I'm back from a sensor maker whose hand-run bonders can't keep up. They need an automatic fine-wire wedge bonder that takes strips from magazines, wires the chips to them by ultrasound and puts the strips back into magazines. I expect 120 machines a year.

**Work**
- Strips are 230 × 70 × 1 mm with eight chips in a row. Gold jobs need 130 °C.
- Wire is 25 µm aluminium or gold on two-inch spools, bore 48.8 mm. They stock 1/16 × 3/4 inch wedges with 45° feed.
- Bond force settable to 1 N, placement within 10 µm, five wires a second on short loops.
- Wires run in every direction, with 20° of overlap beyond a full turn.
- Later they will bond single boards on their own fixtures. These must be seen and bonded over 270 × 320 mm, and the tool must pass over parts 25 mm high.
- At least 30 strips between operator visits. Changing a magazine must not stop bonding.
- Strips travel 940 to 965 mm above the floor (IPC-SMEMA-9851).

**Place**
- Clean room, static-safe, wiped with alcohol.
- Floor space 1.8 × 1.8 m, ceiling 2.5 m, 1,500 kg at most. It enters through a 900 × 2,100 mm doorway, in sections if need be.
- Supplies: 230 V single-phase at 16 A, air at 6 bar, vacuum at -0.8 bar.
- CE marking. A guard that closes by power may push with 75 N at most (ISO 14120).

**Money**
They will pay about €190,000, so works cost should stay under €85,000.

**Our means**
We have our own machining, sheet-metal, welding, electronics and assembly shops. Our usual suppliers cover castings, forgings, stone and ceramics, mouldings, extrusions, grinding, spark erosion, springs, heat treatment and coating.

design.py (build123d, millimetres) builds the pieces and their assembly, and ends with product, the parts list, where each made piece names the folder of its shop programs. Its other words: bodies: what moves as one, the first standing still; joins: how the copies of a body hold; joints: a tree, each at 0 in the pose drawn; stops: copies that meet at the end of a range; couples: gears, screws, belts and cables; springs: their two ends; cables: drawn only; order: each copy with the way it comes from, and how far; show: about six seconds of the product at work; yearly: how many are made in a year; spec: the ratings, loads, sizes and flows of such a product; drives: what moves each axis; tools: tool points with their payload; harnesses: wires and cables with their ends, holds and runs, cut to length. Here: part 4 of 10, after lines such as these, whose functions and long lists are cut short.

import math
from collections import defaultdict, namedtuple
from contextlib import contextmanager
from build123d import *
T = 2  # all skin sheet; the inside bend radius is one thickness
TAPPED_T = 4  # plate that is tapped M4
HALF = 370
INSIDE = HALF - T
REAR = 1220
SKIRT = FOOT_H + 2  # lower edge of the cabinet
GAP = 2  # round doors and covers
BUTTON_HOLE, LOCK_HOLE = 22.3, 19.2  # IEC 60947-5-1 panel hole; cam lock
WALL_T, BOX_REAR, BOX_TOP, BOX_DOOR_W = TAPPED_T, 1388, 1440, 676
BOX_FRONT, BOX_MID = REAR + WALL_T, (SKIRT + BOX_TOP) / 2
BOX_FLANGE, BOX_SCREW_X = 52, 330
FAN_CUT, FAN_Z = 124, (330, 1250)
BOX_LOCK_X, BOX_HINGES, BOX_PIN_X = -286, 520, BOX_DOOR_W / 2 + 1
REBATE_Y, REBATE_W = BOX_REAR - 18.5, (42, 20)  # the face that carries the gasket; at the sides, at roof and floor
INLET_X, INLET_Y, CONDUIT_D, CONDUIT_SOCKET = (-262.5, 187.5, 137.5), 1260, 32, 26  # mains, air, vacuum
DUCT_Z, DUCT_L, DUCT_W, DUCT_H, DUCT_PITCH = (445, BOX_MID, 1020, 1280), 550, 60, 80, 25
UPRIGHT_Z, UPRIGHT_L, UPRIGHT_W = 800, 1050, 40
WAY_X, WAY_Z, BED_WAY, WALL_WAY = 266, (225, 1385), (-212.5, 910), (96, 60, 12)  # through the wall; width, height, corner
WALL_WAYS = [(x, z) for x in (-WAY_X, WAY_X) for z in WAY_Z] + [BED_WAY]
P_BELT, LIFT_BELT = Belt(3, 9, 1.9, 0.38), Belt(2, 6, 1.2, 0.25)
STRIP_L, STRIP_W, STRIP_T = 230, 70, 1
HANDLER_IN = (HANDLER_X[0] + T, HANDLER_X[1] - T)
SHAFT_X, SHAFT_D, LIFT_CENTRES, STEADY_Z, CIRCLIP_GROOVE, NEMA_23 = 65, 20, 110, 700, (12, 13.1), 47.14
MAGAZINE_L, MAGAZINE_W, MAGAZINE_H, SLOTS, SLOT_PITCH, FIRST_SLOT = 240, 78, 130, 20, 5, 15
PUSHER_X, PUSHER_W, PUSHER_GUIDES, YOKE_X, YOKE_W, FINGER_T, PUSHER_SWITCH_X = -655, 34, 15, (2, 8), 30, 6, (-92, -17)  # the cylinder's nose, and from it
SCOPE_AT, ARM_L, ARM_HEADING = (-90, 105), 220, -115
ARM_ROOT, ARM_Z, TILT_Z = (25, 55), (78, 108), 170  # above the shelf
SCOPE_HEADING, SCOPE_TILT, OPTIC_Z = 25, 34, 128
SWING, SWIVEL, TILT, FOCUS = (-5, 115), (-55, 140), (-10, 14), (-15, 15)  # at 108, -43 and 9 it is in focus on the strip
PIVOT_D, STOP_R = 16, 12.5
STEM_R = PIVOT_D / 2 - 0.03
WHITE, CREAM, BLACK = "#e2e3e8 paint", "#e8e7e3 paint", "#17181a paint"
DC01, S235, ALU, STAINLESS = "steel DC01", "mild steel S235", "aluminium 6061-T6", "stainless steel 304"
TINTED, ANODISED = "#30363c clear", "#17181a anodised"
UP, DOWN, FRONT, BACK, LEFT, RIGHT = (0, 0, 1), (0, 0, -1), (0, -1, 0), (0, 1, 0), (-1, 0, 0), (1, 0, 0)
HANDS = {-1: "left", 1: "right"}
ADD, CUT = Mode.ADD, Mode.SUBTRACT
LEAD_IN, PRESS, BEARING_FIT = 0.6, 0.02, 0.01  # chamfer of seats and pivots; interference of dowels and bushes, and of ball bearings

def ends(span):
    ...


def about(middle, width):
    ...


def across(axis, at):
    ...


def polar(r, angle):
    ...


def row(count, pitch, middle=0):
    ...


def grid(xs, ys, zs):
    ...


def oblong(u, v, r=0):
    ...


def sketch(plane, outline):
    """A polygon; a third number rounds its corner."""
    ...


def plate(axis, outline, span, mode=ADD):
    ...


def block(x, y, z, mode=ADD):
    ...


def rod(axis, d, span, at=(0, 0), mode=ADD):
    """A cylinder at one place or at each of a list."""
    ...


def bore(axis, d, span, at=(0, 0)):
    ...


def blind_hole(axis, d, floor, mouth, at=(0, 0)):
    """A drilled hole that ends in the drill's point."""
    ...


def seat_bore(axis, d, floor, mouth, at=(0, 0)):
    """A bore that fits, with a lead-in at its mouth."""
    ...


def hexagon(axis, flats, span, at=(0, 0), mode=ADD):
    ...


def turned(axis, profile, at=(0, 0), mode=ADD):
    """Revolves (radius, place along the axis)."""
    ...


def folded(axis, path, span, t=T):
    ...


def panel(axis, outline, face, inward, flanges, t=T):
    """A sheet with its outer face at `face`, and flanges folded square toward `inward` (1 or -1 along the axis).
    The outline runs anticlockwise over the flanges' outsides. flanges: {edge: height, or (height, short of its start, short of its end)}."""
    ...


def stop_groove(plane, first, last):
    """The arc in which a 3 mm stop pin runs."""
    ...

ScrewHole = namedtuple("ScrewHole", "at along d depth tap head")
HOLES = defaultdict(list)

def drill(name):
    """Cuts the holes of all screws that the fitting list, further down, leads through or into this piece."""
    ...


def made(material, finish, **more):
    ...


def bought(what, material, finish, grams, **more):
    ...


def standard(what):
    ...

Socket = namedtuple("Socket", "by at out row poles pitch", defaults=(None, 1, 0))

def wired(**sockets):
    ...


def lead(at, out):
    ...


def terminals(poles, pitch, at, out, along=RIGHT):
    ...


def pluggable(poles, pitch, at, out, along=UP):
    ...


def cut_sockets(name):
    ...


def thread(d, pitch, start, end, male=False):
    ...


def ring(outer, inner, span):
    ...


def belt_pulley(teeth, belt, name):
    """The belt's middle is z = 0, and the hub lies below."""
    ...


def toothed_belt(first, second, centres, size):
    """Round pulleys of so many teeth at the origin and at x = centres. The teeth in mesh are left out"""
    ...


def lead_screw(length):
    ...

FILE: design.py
@made(ALU, "aluminium")
def make_screw_steady():
    with BuildPart() as steady:
        plate("Z", [(-20, -18, 8), (20, -18, 8), (20, 58), (-20, 58)], (0, 16))
        seat_bore("Z", 22 - BEARING_FIT, 5, 16)  # bearing 608
        bore("Z", 23, CIRCLIP_GROOVE)  # DIN 472
        bore("Z", 18, (0, 5))
        drill("Screw steady")
    return steady.part


@standard("BEARING 608")
def make_steady_bearing_outer():
    return ring(22, 13.1, (0, 7))


@standard("BEARING 608")
def make_steady_bearing_inner():
    return ring(12.5, 8, (0, 7))


@bought("bore circlip DIN 472 22 x 1, groove 23 x 1.1", "spring steel", "blackened steel", 1, flexible=True)
def make_steady_circlip():
    with BuildPart() as clip:
        rod("Z", 23, (0, 1))
        bore("Z", 19, (0, 1), (0, -0.5))
        block(6, (-12, 0), (0, 1), CUT)
        lugs = [(-4.5, -8.1), (4.5, -8.1)]
        rod("Z", 4.2, (0, 1), lugs)
        bore("Z", 2, (0, 1), lugs)
    return clip.part


LIFT_MOTOR = "stepper motor NEMA 23 with holding brake, 1.2 N m, 2.8 A, shaft 8 x 40"

@bought(LIFT_MOTOR, "laminated steel", "black paint", 1050)
@wired(lead=lead((5, -18, -92), DOWN), brake=lead((-5, -18, -92), DOWN))
def make_lift_motor():
    with BuildPart() as motor:
        block(56.4, 56.4, (-56, 0))
        chamfer(motor.edges().filter_by(Axis.Z), 3)
        rod("Z", 52, (-92, -56))  # brake
        rod("Z", 38.1, (0, 1.6))
        bore("Z", 8.1, (-20, 1.6))
        drill("Lift motor")
    return motor.part


@bought(LIFT_MOTOR, "steel", "steel", 24)
def make_lift_motor_shaft():
    return lead_screw(40)


@bought("timing pulley round-tooth 2 mm, 30 teeth, bore 8, one set screw", "aluminium", "aluminium", 12)
def make_lift_pulley():
    return belt_pulley(30, LIFT_BELT, "Lift pulley")


@bought("timing belt round-tooth 2 mm, 6 wide, endless, 280 long, 140 teeth", "rubber", "black rubber", 2.1, flexible=True)
def make_lift_belt():
    return toothed_belt(30, 30, LIFT_CENTRES, LIFT_BELT)


@made("aluminium 6063-T6", "aluminium")
def make_magazine():
    with BuildPart() as magazine:
        with BuildSketch(Plane.YZ):
            with Locations((0, MAGAZINE_H / 2)):
                Rectangle(MAGAZINE_W, MAGAZINE_H)
                Rectangle(STRIP_W - 5, MAGAZINE_H - 8, mode=CUT)
            with Locations(*[(0, FIRST_SLOT + 1.5 + k * SLOT_PITCH) for k in range(SLOTS)]):
                Rectangle(STRIP_W + 1, 3, mode=CUT)
        extrude(amount=MAGAZINE_L / 2, both=True)
        bore("Z", 8.2, (0, 4))  # takes the fork's pin
    return magazine.part


PUSHER_CYLINDER = "guided air cylinder 6 x 75 with yoke and two guide rods 4, 1.2 to 7 bar"


@bought(PUSHER_CYLINDER, "aluminium", "aluminium", 150)
def make_pusher_cylinder():
    with BuildPart() as barrel:
        plate("X", oblong(PUSHER_W, 16, 2), (-118, 0))
        bore("X", 3.1, (-100, 0))
        bore("X", 4.05, (-100, 0), [(y, 0) for y in ends(PUSHER_GUIDES)])
        drill("Pusher cylinder")
    return barrel.part


@bought(PUSHER_CYLINDER, STAINLESS, "stainless steel", 34)
def make_pusher_rod():  # its guide rods keep the yoke level
    with BuildPart() as ram:
        block(YOKE_X, YOKE_W, 6)
        rod("X", 3, (-99.9, YOKE_X[0]))
        rod("X", 4, (-99.9, YOKE_X[0]), [(y, 0) for y in ends(PUSHER_GUIDES)])
        drill("Pusher rod")
    return ram.part


@made(ALU, "aluminium")
def make_pusher_finger():  # 1.5 clear of the strips over and under it
    with BuildPart() as finger:
        block((YOKE_X[1], YOKE_X[1] + FINGER_T), YOKE_W, 6)
        block((YOKE_X[1] + FINGER_T, 22), 14, 3)
        drill("Pusher finger")
    return finger.part


@made(STAINLESS, "stainless steel")
def make_pusher_bracket():
    wall = -HANDLER_IN[1] - PUSHER_X
    with BuildPart() as bracket:
        folded("Y", [(0, -8), (wall, -8), (wall, -60)], 40, TAPPED_T)
        drill("Pusher bracket")
    return bracket.part


# ---------------------------------------------------------------- microscope
def stem_end(z, way):
    return [(STEM_R, z - way * 0.3), (STEM_R - 0.3, z), (0, z)]


@made(ALU, ANODISED)
def make_scope_foot():
    low, high = ARM_ROOT
    with BuildPart() as foot:
        turned("Z", [(0, 0), (33, 0), (33, 3), (17, 9, 4), (17, low), (STEM_R, low), *stem_end(high + 0.7, 1)])
        blind_hole("Z", 3 - PRESS, low - 5, low, (-STOP_R, 0))
        drill("Scope foot")
    return foot.part


@made(ALU, ANODISED)
def make_scope_arm():
    low, high = ARM_Z
    with BuildPart() as arm:
        with BuildSketch(across("Z", ARM_ROOT[0])) as plan:
            Rectangle(ARM_L, 24, align=(Align.MIN, Align.CENTER))
            Circle(17)
            with Locations((ARM_L, 0)):
                Circle(20)
            fillet([v for v in plan.vertices() if abs(v.Y) > 1], 11)
        extrude(amount=high - ARM_ROOT[0])
        plate("Y", [(-20, ARM_ROOT[0]), (22, ARM_ROOT[0]), (75, low, 12), (ARM_L + 25, low), (ARM_L + 25, high), (70, high, 20), (17, ARM_ROOT[1], 11), (-20, ARM_ROOT[1])], 50, Mode.INTERSECT)
        seat_bore("Z", PIVOT_D, ARM_ROOT[1], ARM_ROOT[0])
        seat_bore("Z", 22, low, high, (ARM_L, 0))
        stop_groove(Plane.XY.offset(ARM_ROOT[0]), 180 - SWING[1], 180 - SWING[0])
    return arm.part


@bought("wave washer 16 x 24, drawn as fitted, 60 N", "spring steel", "blackened steel", 1, flexible=True)
def make_friction_washer():
    return ring(24, PIVOT_D + 0.3, (0, 0.7))


@made("stainless steel 303", "stainless steel")
def make_pivot_cap():
    return ring(24, 6.6, (0, 3))


POST_TOP = TILT_Z - 28


@made("bronze CuSn12", "bronze")
def make_scope_post():
    (low, high), r = ARM_Z, PIVOT_D / 2
    with BuildPart() as post:
        turned("Z", [(r, low), (10.7, low), (11 + PRESS, low + 1), (11 + PRESS, high), (20, high), (20, POST_TOP - 1), (19, POST_TOP), (r + LEAD_IN, POST_TOP), (r, POST_TOP - LEAD_IN)])
        stop_groove(Plane.XY.offset(POST_TOP), 270 + SWIVEL[0], 270 + SWIVEL[1])
    return post.part


@made(ALU, ANODISED, threads=[thread(8, 1.25, (0, 0, TILT_Z), (0, 14, TILT_Z))])
def make_scope_swivel():
    shoulder = POST_TOP + 7
    with BuildPart() as swivel:
        turned("Z", [(0, shoulder), (23, shoulder), (23, POST_TOP), (STEM_R, POST_TOP), *stem_end(ARM_Z[0] - 0.7, -1)])
        plate("Y", [(-17, shoulder), (17, shoulder), (17, TILT_Z + 17, 16), (-17, TILT_Z + 17, 16)], (0, 14))
        bore("Y", 8, (0, 14), (0, TILT_Z))
        blind_hole("Y", 3 - PRESS, 5, 0, (-STOP_R, TILT_Z))
        bore("Z", 3 - PRESS, (POST_TOP, shoulder), (0, -STOP_R))
        drill("Scope swivel")
    return swivel.part


@bought("star knob 40 with stud M8 x 26", "PA6 and steel", "black plastic", 34, threads=[thread(8, 1.25, (0, 0, 0), (0, 12, 0), True)])
def make_tilt_knob():
    with BuildPart() as knob:
        turned("Y", [(0, 12), (4, 12), (4, -14), (8, -14), (8, -24), (20, -26), (20, -38, 3), (0, -38)])
        bore("Y", 11, (-38, -24), [polar(22.5, 60 * k) for k in range(6)])
    return knob.part


# Tilt frame: the origin is on the tilt axis, and x looks at the work.
FOCUS_DRIVE = "microscope focus drive with 76 mm carrier, rack and pinion, self-holding, travel 30"


@bought(FOCUS_DRIVE, "aluminium", BLACK, 420)
def make_focus_drive():
    with BuildPart() as drive:
        plate("Y", [(-80, 8, 6), (-34, 8, 6), (-26, 21), (30, 21, 3), (30, 42, 3), (-80, 42, 3)], 48)
        plate("X", [(-10, 42), (10, 42), (14, 49), (-14, 49)], (-75, 27))  # dovetail
        plate("Y", [(-17, -17, 16), (17, -17, 16), (17, 21), (-17, 21)], (-14, 0))
        for side in (-1, 1):
            turned("Y", [(0, side * 24), (9, side * 24), (9, side * 28), (21, side * 28), (19, side * 48, 3), (0, side * 48)], (-54, 22))  # knobs
        bore("Y", 8.1, (-14, 0))
        stop_groove(Plane.XZ, 180 + SCOPE_TILT + TILT[0], 180 + SCOPE_TILT + TILT[1])
    return drive.part


@bought(FOCUS_DRIVE, "aluminium", BLACK, 330)
def make_scope_carrier():
    with BuildPart() as carrier:
        block((-60, 42), 46, (42.05, 56))
        block((20, 42), 46, (56, OPTIC_Z))
        rod("X", 94, (20, 42), (0, OPTIC_Z))
        bore("X", 76, (20, 42), (0, OPTIC_Z))
        plate("X", [(-10.05, 42), (10.05, 42), (14.1, 49.05), (-14.1, 49.05)], (-60, 42), CUT)
        drill("Scope carrier")
    return carrier.part


MICROSCOPE = "stereo zoom microscope 6:1 with 20x eyepieces and 0.32x objective, working distance 300, 76 mm mount"
# sections of the prism housing: x, width, from z, to z, corner radius
SCOPE_ROWS = [(-37, 104, 60, 178, 16), (-52, 102, 62, 176, 18), (-66, 98, 76, 174, 22), (-80, 90, 104, 170, 26)]
DRUM_ROWS = [(-70, 84, 112, 180, 32), (-96, 84, 108, 180, 34), (-106, 78, 112, 177, 31), (-110, 66, 118, 171, 25)]
PRISM_ROWS = [(-68, 52, 134, 184, 24), (-72, 60, 130, 188, 28), (-104, 58, 131, 187, 27), (-111, 52, 135, 185, 24), (-114, 42, 140, 180, 19)]
EYE_Y, EYE_Z = 33, 160


@bought(MICROSCOPE, "aluminium and glass", "#f0efec paint", 1350)
def make_microscope():
    with BuildPart() as body:
        plate("X", oblong(100, (60, 186), 14), (-27, 20))
        fillet(body.edges().group_by(Axis.X)[-1], 4)
        plate("X", oblong(70, (76, 172), 20), (-37, -27))
        for y, rows in ((0, SCOPE_ROWS), (0, DRUM_ROWS), (-EYE_Y, PRISM_ROWS), (EYE_Y, PRISM_ROWS)):
            loft([sketch(across("X", x), oblong(about(y, wide), (low, high), r)) for x, wide, low, high, r in rows], ruled=True)
        turned("X", [(0, 20), (37.98, 20), (37.98, 42), (28.98, 42), (28.98, 51.9), (27, 51.9), (27, 56.1), (28.98, 56.1), (28.98, 80), (24, 80), (24, 76), (0, 76)], (0, OPTIC_Z))
        for side in (-1, 1):
            turned("Y", [(0, side * 45), (18, side * 45), (16, side * 76, 5), (0, side * 76)], (-5, 112))  # zoom knobs
    return body.part


@bought(MICROSCOPE, "aluminium and glass", "#2a2a2e paint", 130)
def make_eyepiece():
    with BuildPart() as eyepiece:
        turned("X", [(0, 0), (16, 0), (16, -42), (18, -44), (18, -62), (16, -63), (16, -68), (18, -70), (18, -80), (14, -80), (12, -75), (0, -75)])
    return eyepiece.part


CORD_GRIP_X, CORD_GRIP_Z = 55, (-50, -33)


@bought("LED ring light 58 x 100, 24 V 4 W", "aluminium", BLACK, 220)
@wired(lead=Socket("spring", (CORD_GRIP_X, 0, CORD_GRIP_Z[1]), DOWN))
def make_ring_light():
    with BuildPart() as light:
        turned("X", [(29, 43), (40, 43), (40, 64), (50, 64, 3), (50, 86, 3), (44, 86), (33, 80), (29, 80)])
        rod("Z", 9, CORD_GRIP_Z, (CORD_GRIP_X, 0))  # grips the lead ahead of its terminals
        bore("Z", 3.5, CORD_GRIP_Z, (CORD_GRIP_X, 0))
        drill("Ring light")
    return light.part


# ---------------------------------------------------------------- electrics
@made("galvanised steel DX51D", "zinc steel")
def make_mounting_wall():
    with BuildPart() as wall:
        plate("Y", oblong(2 * HALF, (SKIRT, BOX_TOP), 2), (REAR, BOX_FRONT))
        for x, z in WALL_WAYS:
            plate("Y", oblong(about(x, WALL_WAY[0]), about(z, WALL_WAY[1]), WALL_WAY[2]), (REAR, BOX_FRONT), CUT)
        drill("Mounting wall")
    return wall.part


@bought("grommet strip for 4 mm sheet, 290 long", "rubber EPDM", "black rubber", 11)
def make_grommet_strip():
    def way(more):
        return oblong(WALL_WAY[0] + 2 * more, WALL_WAY[1] + 2 * more, WALL_WAY[2] + more)
    with BuildPart() as strip:
        plate("Y", way(4), WALL_T + 3)
        plate("Y", way(5), WALL_T, CUT)
        plate("Y", way(0), WALL_T)
        plate("Y", way(-1.5), WALL_T + 3, CUT)
    return strip.part


@made(DC01, WHITE)
def make_box_side():
    deep = BOX_REAR - BOX_FRONT
    with BuildPart() as side:
        folded("Z", [(-BOX_FLANGE, 0), (0, 0), (0, deep), (BOX_DOOR_W / 2 + GAP - HALF, deep)], BOX_TOP - SKIRT - 2 * T)
        bore("X", CONDUIT_D + 0.3, (-T, 0), (INLET_Y - BOX_FRONT, 0))  # to a handler
        drill("Box side")
    return side.part


def box_end():
    plate("Z", oblong(2 * HALF, (BOX_FRONT, BOX_REAR), 2 * T), (0, T))


@made(DC01, WHITE)
def make_box_roof():
    with BuildPart() as roof:
        box_end()
        bore("Z", 20.2, (0, T), [(x, INLET_Y) for x in INLET_X])
    return roof.part


@made(DC01, WHITE)
def make_box_floor():
    with BuildPart() as floor:
        box_end()
    return floor.part


@made(DC01, WHITE)
def make_box_door():
    bend = (-BOX_DOOR_W / 2, 2.5 * T - BOX_DOOR_W / 2)
    with BuildPart() as door:
        panel("Y", oblong(BOX_DOOR_W, (SKIRT + T + GAP, BOX_TOP - T - GAP)), BOX_REAR, -1, dict.fromkeys(range(4), 15))
        block(bend, (BOX_REAR - 15, BOX_REAR), about(BOX_MID, 100), CUT)  # the edge stays flat where the lock's cam passes
        block(bend, (BOX_REAR - T, BOX_REAR), about(BOX_MID, 100 - 2 * T))
        for z in FAN_Z:
            block(FAN_CUT + 0.2, (BOX_REAR - T, BOX_REAR), about(z, FAN_CUT + 0.2), CUT)
        bore("Y", LOCK_HOLE, (BOX_REAR - T, BOX_REAR), (BOX_LOCK_X, BOX_MID))
        drill("Box door")
    return door.part


@made(DC01, WHITE)
def make_side_rebate():
    with BuildPart() as strip:
        block((INSIDE - REBATE_W[0], INSIDE), (REBATE_Y - T, REBATE_Y), BOX_TOP - SKIRT - 2 * T)
        drill("Side rebate")
    return strip.part


@made(DC01, WHITE)
def make_end_rebate():
    edge = (BOX_TOP - SKIRT) / 2 - T
    with BuildPart() as strip:
        block(2 * (INSIDE - REBATE_W[0]), (REBATE_Y - T, REBATE_Y), (edge - REBATE_W[1], edge))
    return strip.part


@bought("self-adhesive EPDM foam tape 12 x 5, 4 m", "foam", "black rubber", 36)
def make_door_gasket():  # the door's flanges press 1.5 into it
    wide, high = BOX_DOOR_W + 10, BOX_TOP - SKIRT - 2 * T - 1
    with BuildPart() as gasket:
        block(wide, (REBATE_Y, REBATE_Y + 5), high)
        block(wide - 24, (REBATE_Y, REBATE_Y + 5), high - 24, CUT)
    return gasket.part


def filter_grille(deep):
    with BuildPart() as grille:
        plate("Z", oblong(148.5, 148.5, 6), (0, 16))
        block(FAN_CUT, FAN_CUT, (-deep, 0))
        for hand in HANDS:
            plate("Y", [(hand * FAN_CUT / 2, -T), (hand * (FAN_CUT / 2 + 0.7), -T), (hand * FAN_CUT / 2, -9)], 30)  # barb
        block(FAN_CUT - 3, FAN_CUT - 3, (-deep, 10), CUT)
        with Locations((0, 0, 13)), GridLocations(1, 13, 1, 9):
            Box(FAN_CUT - 6, 7, 6, mode=CUT)
        if deep > 30:
            rod("Z", 50, (-deep, 38 - deep))
            with Locations((0, 0, 3 - deep)), PolarLocations(0, 2, angular_range=180):
                Box(FAN_CUT, 6, 6)
    return grille.part


@bought("snap-in filter fan 148 x 148, 55 m3/h, 230 V 19 W", "abs v0 and steel", "light grey plastic", 800)
@wired(lead=lead((-40, -FAN_CUT / 2, -24), FRONT))
def make_filter_fan():
    return filter_grille(75)


@bought("snap-in outlet filter 148 x 148", "abs v0", "light grey plastic", 200)
def make_outlet_filter():
    return filter_grille(14)


def din_rail(name, length):  # EN 60715
    half = [(13.5, 0), (13.5, 6.5), (17.5, 6.5), (17.5, 7.5), (12.5, 7.5), (12.5, 1)]
    with BuildPart() as rail:
        plate("X", half + [(-y, z) for y, z in half[::-1]], length)
        drill(name)
    return rail.part


DIN_RAIL_L = {"Din rail": 548, "Short din rail": 428}


@bought("top-hat rail 35 x 7.5, 548 long", "steel", "zinc steel", 186)
def make_din_rail():
    return din_rail("Din rail", DIN_RAIL_L["Din rail"])


@bought("top-hat rail 35 x 7.5, 428 long", "steel", "zinc steel", 145)
def make_short_din_rail():
    return din_rail("Short din rail", DIN_RAIL_L["Short din rail"])


# On the wall, x runs along the rail, y is up, and z points at the door.
def rail_device(name, wide, high, deep, nose, shoulder, seams=(), lever=False):
    with BuildPart() as case:
        block(wide, high, (0, shoulder + 5.5))
        block(wide, nose, (0, deep + 5.5))
        block(wide, 34, (0, 5.5), CUT)
        block(wide, 35.2, (4.4, 5.5), CUT)  # clips behind the rail's lips
        for x in seams:
            block(about(x, 0.5), high, (shoulder, deep + 5.5), CUT)
        if lever:
            block(wide - 4, (2, 8), (deep, deep + 14))
        cut_sockets(name)
    return case.part


def through_terminals(poles, pitch, high, z):
    return {"top": terminals(poles, pitch, (0, high / 2, z), BACK), "bottom": terminals(poles, pitch, (0, -high / 2, z), FRONT)}


@bought("circuit breaker 2-pole C16 230 V", "PA6-GF30 V0", "light grey plastic", 200)
@wired(**through_terminals(2, 17.8, 85, 30))
def make_breaker():
    return rail_device("Breaker", 35.6, 85, 68, 45, 44, lever=True)


@bought("circuit breaker 1-pole and neutral C10 230 V", "PA6-GF30 V0", "light grey plastic", 115)
@wired(**through_terminals(2, 8, 85, 30))
def make_drive_breaker():
    return rail_device("Drive breaker", 17.8, 85, 68, 45, 44, lever=True)


@bought("circuit breaker 1-pole and neutral C6 230 V", "PA6-GF30 V0", "light grey plastic", 115)
@wired(**through_terminals(2, 8, 85, 30))
def make_branch_breaker():
    return rail_device("Branch breaker", 17.8, 85, 68, 45, 44, lever=True)


@bought("contactor 3-pole 9 A with mirror contact, coil 24 V DC", "PA6-GF30 V0", "light grey plastic", 180)
@wired(**through_terminals(2, 10, 58, 25), coil=terminals(2, 10, (0, 29, 47), BACK), mirror=terminals(2, 10, (0, -29, 47), FRONT))
def make_contactor():
    return rail_device("Contactor", 45, 58, 73, 35, 51)


@bought("rail solid-state relay 230 V 10 A with neutral and earth terminals, control 24 V", "PA6-GF30 V0", "dark grey plastic", 150)
@wired(**through_terminals(3, 7, 100, 32), control=terminals(2, 7, (0, 50, 60), BACK))
def make_heater_relay():
    return rail_device("Heater relay", 22.5, 100, 95, 60, 80)


SAFETY_INPUTS = ("hood_stop", "input_stop", "input_door", "window", "output_stop", "output_door", "input_hatch", "output_hatch")
SAFETY_OUTPUTS = ("contactors", "feedback", "console", "supply", "torque_off", "status", "air", "handlers", "bonder")
SAFETY_PLUGS = [(x, z) for x in (12.5, -12.5) for z in (22, 44, 66)] + [(0, z) for z in (33, 55, 77)]


@bought("configurable safety relay 24 V, ten two-channel inputs, fourteen safe outputs", "PA6-GF30 V0", "yellow plastic", 290)
@wired(**{name: pluggable(4, 3.81, (x, y, z), (0, y / 50, 0)) for names, y in ((SAFETY_INPUTS, -50), (SAFETY_OUTPUTS, 50)) for name, (x, z) in zip(names, SAFETY_PLUGS)})
def make_safety_relay():
    return rail_device("Safety relay", 45, 100, 115, 80, 95)


SUPPLY_SOCKETS = {"mains": terminals(3, 7.5, (0, -62.5, 45), FRONT), "out": terminals(2, 7.5, (-12.5, 62.5, 45), BACK), "second": terminals(2, 7.5, (12.5, 62.5, 45), BACK)}


@bought("slim rail power supply 24 V 20 A 480 W, 70 wide", "aluminium", "aluminium", 1040)
@wired(**SUPPLY_SOCKETS)
def make_control_supply():
    return rail_device("Control supply", 70, 125, 128, 110, 115)


@bought("slim rail power supply 48 V 10 A 480 W, 70 wide", "aluminium", "aluminium", 1040)
@wired(**SUPPLY_SOCKETS)
def make_drive_supply():
    return rail_device("Drive supply", 70, 125, 128, 110, 115)


@bought("rail electronic fuse 24 V, four channels of 2 A", "PA6-GF30 V0", "light grey plastic", 110)
@wired(top=terminals(2, 7.5, (0, 45, 45), BACK), **{f"out_{n}": terminals(2, 7.5, (0, -45, z), FRONT) for n, z in enumerate(row(4, 10, 56), 1)})
def make_fuse_module():
    return rail_device("Fuse module", 22.5, 90, 90, 60, 75)


@bought("rail electronic fuse 48 V, two channels, set to 8 A and 2 A, 12.5 wide", "PA6-GF30 V0", "light grey plastic", 70)
@wired(top=terminals(2, 5, (0, 45, 45), BACK), **{f"out_{n}": terminals(2, 5, (0, -45, z), FRONT) for n, z in enumerate((41, 56), 1)})
def make_drive_fuse():
    return rail_device("Drive fuse", 12.5, 90, 90, 60, 75)


@bought("rail mains filter 230 V 16 A", "steel", "zinc steel", 450)
@wired(**through_terminals(3, 10, 100, 38))
def make_mains_filter():
    return rail_device("Mains filter", 45, 100, 75, 60, 60)


SMALL_DRIVES, SMALL_DRIVES_X, BUS_SOCKET = 7, -112.5, (6, 21)


@bought("rail bus connector, 48 V 10 A and CAN, seven places at 25", "PA6 V0 and bronze", "green plastic", 45)
def make_rail_bus():
    with BuildPart() as bus:
        block(SMALL_DRIVES * DUCT_PITCH, 25, (-1, 5.5))
        block(SMALL_DRIVES * DUCT_PITCH, 21, (-1, 1.5), CUT)  # clears the rail's screws
        with Locations((0, 0, 9.5)), GridLocations(DUCT_PITCH, 1, SMALL_DRIVES, 1):
            Box(*BUS_SOCKET, 8)
        hook = [(17.5, 5.5), (17.5, 4.5), (17, 4.5), (18, 2.5), (18.7, 2.5), (18.7, 7)]
        for x in row(SMALL_DRIVES - 1, DUCT_PITCH):  # clips over the rail's lips, between the drives
            plate("X", hook + [(-y, z) for y, z in hook[::-1]], about(x, 2))
    return bus.part


@bought("rail motor drive for stepper or voice coil, 48 V 5 A, two-channel safe torque off, for a rail bus", "PA6-GF30 V0", "dark grey plastic", 180)
@wired(power=pluggable(2, 5.08, (0, 50, 40), BACK), bus=pluggable(3, 3.81, (0, 50, 68), BACK), torque_off=pluggable(2, 3.81, (0, 50, 22), BACK),
       motor=pluggable(4, 3.81, (0, -50, 32), FRONT), encoder=pluggable(8, 3.81, (0, -50, 58), FRONT))
def make_small_drive():
    with BuildPart() as drive:
        add(rail_device("Small drive", 22.5, 100, 105, 70, 85))
        block(*BUS_SOCKET, (5.5, 14), CUT)
    return drive.part


TERMINAL_COUNT, TERMINAL_PITCH, CONTROL_STRIP_X, BRIDGE_PIN = 20, 6.2, 37.5, (3, 1.5)
CONTROL_WAYS = {"slack": 0, "key": 4, "power": 8, "ring light": 14, "home": 17}
KEY_NETS, POWER_NETS, LIGHT_NETS = "+24V SETUP_KEY KEY_TEST KEY_IN", "+24V POWER_OFF +24V POWER_LAMP ON_TEST ON_IN", "+24V RING_LIGHT"
CONSOLE_NETS = f"{KEY_NETS} {POWER_NETS} {LIGHT_NETS}".split()


@bought("strip of 20 rail terminals 4 mm2", "PA6 V0", "grey plastic", 180)
@wired(**through_terminals(TERMINAL_COUNT, TERMINAL_PITCH, 56, 25))
def make_terminal_strip():
    with BuildPart() as strip:
        add(rail_device("Terminal strip", TERMINAL_COUNT * TERMINAL_PITCH, 56, 40, 24, 32, row(TERMINAL_COUNT - 1, TERMINAL_PITCH)))
        with Locations((0, 0, 39.5)), GridLocations(TERMINAL_PITCH, 1, TERMINAL_COUNT, 1):
            Box(*BRIDGE_PIN, 12, mode=CUT)  # bridge shafts
            Box(BRIDGE_PIN[0] + 1, BRIDGE_PIN[1], 6, align=(Align.CENTER, Align.CENTER, Align.MAX), mode=CUT)  # behind the current bars
    return strip.part


@bought("plug-in bridge for rail terminals, 11 poles", "PA6 V0 and copper", "red plastic", 12)
def make_terminal_bridge():  # shares out 24 V; the other pins are broken off
    pins = [x for x, net in zip(row(TERMINAL_COUNT, TERMINAL_PITCH)[CONTROL_WAYS["key"]:], CONSOLE_NETS) if net == "+24V"]
    with BuildPart() as bridge:
        block((pins[0] - 3, pins[-1] + 3), 3.5, (45.5, 51.5))
        for x, hand, _ in grid(pins, list(HANDS), 0):  # split spring pins
            plate("Y", [(x + hand * (BRIDGE_PIN[0] / 2 + u), z) for u, z in ((0, 45.5), (0, 39.5), (0.35, 39.5), (-0.3, 36.5), (-1, 36.5), (-1, 45.5))], BRIDGE_PIN[1])
    return bridge.part


@bought("earth bar, 20 screw terminals 6 mm2", "brass", "brass", 190)
@wired(lead=terminals(20, 8, (0, 5, 12), BACK))
def make_earth_bar():
    with BuildPart() as bar:
        block(166, 10, (0, 18))
        block(196, 10, (0, 3))
        block(150, 10, (0, 7), CUT)
        rod("Z", 5.5, (18, 21), grid(row(20, 8), 0, 0))
        cut_sockets("Earth bar")
        drill("Earth bar")
    return bar.part


@bought("servo drive 0.4 kW, 230 V, 3 A, 40 x 168 x 135", "aluminium and pc-abs v0", "dark grey plastic", 900)
@wired(mains=pluggable(3, 5.08, (12.5, 71.5, 55), BACK), logic=pluggable(4, 3.81, (-12.5, 71.5, 53), BACK),
       bus_in=Socket("RJ45", (-12.5, 71.5, 72), BACK, UP), bus_out=Socket("RJ45", (-12.5, 71.5, 112), BACK, UP),
       motor=pluggable(4, 5.08, (12.5, -71.5, 58), FRONT), encoder=Socket("D-sub 9", (-12.5, -71.5, 62), FRONT, UP))
def make_servo_drive():
    with BuildPart() as drive:
        block(40, 168, (0, 3))
        plate("Y", [(-20, 0), (20, 0), (20, 135, 4), (-20, 135, 4)], 143)
        with Locations((0, 0, 24)), GridLocations(5, 1, 7, 1):
            Box(2.8, 143, 38, mode=CUT)  # between the fins
        block(30, (42, 58), (134, 135), CUT)  # display
        cut_sockets("Servo drive")
        drill("Servo drive")
    return drive.part


def wiring_duct(name, length, wide, gaps=()):
    with BuildPart() as duct:
        block(length, wide, (0, DUCT_H))
        block(length, wide - 4, (2, DUCT_H - 2), CUT)
        block(length, wide - 5.2, (2, DUCT_H), CUT)  # the lid snaps under these lips
        with Locations((0, 0, DUCT_H / 2 + 4)), GridLocations(DUCT_PITCH, 1, length // DUCT_PITCH, 1):
            Box(12, wide, DUCT_H - 8, mode=CUT)
        for x in gaps:
            block(about(x, 3 * DUCT_PITCH), wide, (4, DUCT_H), CUT)
        drill(name)
    return duct.part


def duct_lid(length, wide):
    half = [(wide / 2 - u, z) for u, z in ((0, 1.5), (0, 0), (2.7, 0), (2.7, -2), (2.2, -2), (2.9, -5), (3.7, -5), (3.7, 0))]
    with BuildPart() as lid:
        plate("X", half + [(-y, z) for y, z in half[::-1]], length)
    return lid.part


DUCT, UPRIGHT_DUCT = "slotted wiring duct 60 x 80 with lid, 550 long", "slotted wiring duct 40 x 80 with lid, 1050 long"


@bought(DUCT, "PVC", "grey plastic", 230)
def make_duct():
    return wiring_duct("Duct", DUCT_L, DUCT_W)


@bought(DUCT, "PVC", "grey plastic", 80)
def make_duct_lid():
    return duct_lid(DUCT_L, DUCT_W)


@bought(UPRIGHT_DUCT, "PVC", "grey plastic", 320)
def make_upright_duct():  # three fingers are broken out where a cross duct joins
    return wiring_duct("Upright duct", UPRIGHT_L, UPRIGHT_W, [round((z - UPRIGHT_Z) / DUCT_PITCH) * DUCT_PITCH for z in DUCT_Z])


@bought(UPRIGHT_DUCT, "PVC", "grey plastic", 105)
def make_upright_lid():
    return duct_lid(UPRIGHT_L, UPRIGHT_W)


# Each station has two coils. The four cylinders' valves are 5/3 and shut in the middle, so that a cylinder stops where it is when its coils go dead.
# The last two are pairs of 3/2 valves: slack nozzle and threading jet; vacuum, and the release of the window's brake.
VALVES = ("window", "jaw", "holder", "pusher", "nozzle", "vacuum")
VALVE_PORTS = {f"{valve}_{port}".replace("vacuum_b", "brake"): (x, 35, z) for valve, x in zip(VALVES, row(6, 16)[::-1]) for port, z in (("a", 17), ("b", 8))}
ISLAND_PLUGS = {name: pluggable(poles, 3.81, (x, 35, z), BACK) for name, poles, x, z in
                (("guarded", 4, 60, 14), ("jam", 3, 102, 12), ("window", 2, 74, 14), ("logic", 2, 88, 14), ("bus_in", 3, 60, 38), ("switch", 3, 74, 38), ("bus_out", 3, 88, 38))}


@bought("CANopen valve island, six double solenoid valves 24 V 1 W in four supply zones, regulator plates fixed at 4 and 1.5 bar for the first valve's ports a and b and at 2 bar for the fourth valve, vacuum switch, two inputs, silencers, M5", "aluminium", "aluminium", 950)
@wired(air=Socket("fitting", (-80, 16, 12), LEFT), vacuum=Socket("fitting", (-60, 35, 14), BACK), **ISLAND_PLUGS,
       **{name: Socket("fitting", at, BACK) for name, at in VALVE_PORTS.items()})
def make_valve_island():
    with BuildPart() as island:
        block((-80, 110), 70, (0, 22))
        block((49, 96), 70, (22, 52))
        for x, _, _ in (VALVE_PORTS["window_a"], VALVE_PORTS["pusher_a"]):  # these valves stand on regulator plates
            block(about(x, 15), 66, (52, 70))
            rod("Y", 13, (-50, -33), (x, 32))
        with Locations((0, 0, 37)), GridLocations(16, 1, 6, 1):
            Box(15, 66, 30)
        rod("Y", 10, (-55, -35), grid(ends(60), 11, 0))  # silencers
        bore("Y", 4, (25, 35), [(x, z) for x, _, z in VALVE_PORTS.values()])
        bore("Y", 6, (23, 35), (-60, 14))
        bore("X", 6, (-80, -68), (16, 12))
        cut_sockets("Valve island")
        drill("Valve island")
    return island.part


AIR_UNIT = "air service unit G1/4: lockable venting shut-off, filter regulator with gauge, 0.5 to 8 bar, 5 micron, soft-start and dump valve 24 V 2 W"
AIR_AXIS = 18  # off the wall


@bought(AIR_UNIT, "aluminium, zinc and pc", "grey", 590)
@wired(inlet=Socket("fitting", (-48, 0, AIR_AXIS), LEFT), outlet=Socket("fitting", (48, 0, 12), RIGHT), coil=pluggable(2, 3.81, (36, 14, 56), BACK))
def make_air_service_unit():
    with BuildPart() as unit:
        block(70, (20, 36), (0, 3))
        block((-48, -20), 36, (0, 36))  # shut-off valve
        rod("Z", 24, (36, 44), (-34, 0))
        block(about(-34, 6), 30, (44, 58))
        bore("X", 6.5, about(-34, 6), (8, 51))  # for a padlock
        bore("X", 6, (-48, -38), (0, AIR_AXIS))
        block(40, 40, (0, 38))  # regulator, with bowl and gauge
        turned("Y", [(0, -88), (17, -88, 10), (17, -20), (14, -20), (14, 68, 3), (0, 68)], (0, AIR_AXIS))
        rod("Z", 36, (38, 54))
        block((20, 48), 36, (0, 40))  # dump valve, with solenoid and silencer
        block((24, 48), 28, (40, 70))
        rod("Y", 14, (-46, -18), (34, AIR_AXIS))
        bore("X", 6, (38, 48), (0, 12))
        cut_sockets("Air service unit")
        drill("Air service unit")
    return unit.part


@bought("industrial computer 330 x 400 x 170, 230 V 250 W, with fan, and filter mat behind its front grille", "steel", "dark grey paint", 11000)
@wired(mains=Socket("C13", (-140, 200, 70), BACK, RIGHT), video=Socket("HDMI", (-140, 200, 25), BACK, RIGHT), can=Socket("D-sub 9", (140, 200, 60), BACK, RIGHT),
       drives=Socket("RJ45", (145, 200, 25), BACK, RIGHT), camera=Socket("RJ45", (120, 200, 25), BACK, RIGHT),
       **{f"rear_{n}": Socket("USB-A", (-110, 200, z), BACK, RIGHT) for n, z in enumerate(row(3, 12, 32), 1)},
       **{f"front_{n}": Socket("USB-A", (x, -200, z), FRONT, RIGHT) for n, (x, z) in enumerate(((-148, 20), (-148, 32), (148, 20)), 1)})
def make_computer():
    with BuildPart() as computer:
        plate("Y", oblong(330, (0, 170), 3), 400)
        block(380, 360, (0, 2))
        with Locations((-70, -200, 85), (0, 200, 85)), GridLocations(10, 1, 12, 1):
            Box(5, 6, 110, mode=CUT)  # air inlet and outlet
        cut_sockets("Computer")
        drill("Computer")
    return computer.part


@bought("hexagon standoff M3 x 10, male and female", "brass", "nickel", 2, threads=[thread(3, 0.5, (0, 0, 0), (0, 0, -5), True)])
def make_standoff():
    with BuildPart() as standoff:
        hexagon("Z", 5.5, (0, 10))
        rod("Z", 3, (-5, 0))
        drill("Standoff")
    return standoff.part


BOARD, BOARD_T, HEADER_H, BOARD_HOLES = (160, 100), 1.6, 7.6, grid(row(3, 75), ends(90), 0)
HANDLER_NETS = "LIFT_HOME TRAVERSE_HOME STRIP FORK LOWER UPPER STOP START KEY STOP_LAMP START_LAMP BRAKE"
HEAD_NETS = "+12V TOUCH GND CLAMP GND FEED GND FORCE GND"


def named(prefix, nets):
    return " ".join(net if net in ("+24V", "GND", "PE") else f"{prefix}_{net}" for net in nets.split())


# The boards' pluggable terminals; at: the first pin
Header = namedtuple("Header", "title nets at turn pitch", defaults=(0, 3.81))


def board_headers(volts, *others):
    common = [Header("Supply", f"+{volts}V_IN GND", (-68, -35), 0, 5.08)] + [Header("CAN", "CANH CANL GND", (x, -36)) for x in (-52, -36)]
    return {f"J{n}": header for n, header in enumerate(common + list(others), 1)}


HEADERS = {"Generator board": board_headers(48, Header("Transducer", "SONIC GND", (60, 35)),
                                            Header("Head", f"{HEAD_NETS} GND", (30, -36)),  # the last pin takes the screen
                                            Header("Camera", "+12V GND TRIGGER GND", (-14, 35))),
           "Interface board": board_headers(24, Header("Input handler", named("L", f"+24V GND PUSHER_HOME {HANDLER_NETS}"), (-68, 35)),
                                            Header("Output handler", named("R", f"+24V GND {HANDLER_NETS}"), (-5, 35)),
                                            Header("Valves", "+24V GND", (58, 35)),
                                            Header("Hood", "+24V GREEN AMBER RED BUZZER PILOT +24V", (70, 12), -90),
                                            Header("Sensors", "+24V SLACK GND +24V GRIPPER_HOME GND +24V GUARDS_OK", (2, -36)),
                                            Header("Console", "+24V SETUP_KEY POWER_OFF RING_LIGHT POWER_LAMP", (38, -36)),
                                            Header("Heater relay", "+24V HEAT", (63, -36)),
                                            Header("Thermocouples", "TC1_P TC1_N TC2_P TC2_N", (-19, -36)))}


def bare_board():
    with BuildPart() as board:
        block(*BOARD, (0, BOARD_T))
        bore("Z", 3.2, (0, BOARD_T), BOARD_HOLES)
    return board.part


@made("FR4", "green")
def make_generator_board():  # 100 kHz ultrasonic generator, and the amplifiers of force coil, feed and clamp
    return bare_board()


@made("FR4", "green")
def make_interface_board():  # sensors, valves, lamps and heater
    return bare_board()


# ---------------------------------------------------------------- fitting list: where each copy sits, what holds it, and in which order
PLACES, PLACE, BODY = defaultdict(list), {}, {}
ORDER, JOINS, JOINTS, STOPS, COUPLES, DRIVES, SPRINGS = [], [], [], [], [], [], []
HERE = Location()
REACH = 150  # a step's travel, unless it gives its own


def numbers(vector):
    return tuple(round(v, 4) + 0.0 for v in vector)


def point_in(frame, point):
    return numbers((frame * Pos(*point)).position)


def way_in(frame, way):
    return tuple(round(v, 7) + 0.0 for v in (frame * Pos(*way)).position - frame.position)


def facing(point, out, right=None):
    """A place whose z points out of a face; on upright faces its y is up."""
    right = right or (RIGHT if abs(out[2]) == 1 else Vector(UP).cross(Vector(out)))
    return Plane(point, right, out).location


def piece_of(copy):
    return copy.rpartition("-")[0]


def join(how, first, *others):
    JOINS.extend([first, other, how] for other in others)


def note_hole(copy, at, along, d, depth, tap=0, head=None):
    home, holes = PLACE[copy].inverse(), HOLES[piece_of(copy)]
    hole = ScrewHole(point_in(home, at), way_in(home, along), d, round(depth, 2), tap, head)
    for old in [h for h in holes if math.dist(h.at, hole.at) < 0.01 and math.dist(h.along, hole.along) < 0.01]:
        holes.remove(old)
        hole = max(hole, old, key=lambda h: h.depth)
    holes.append(hole)
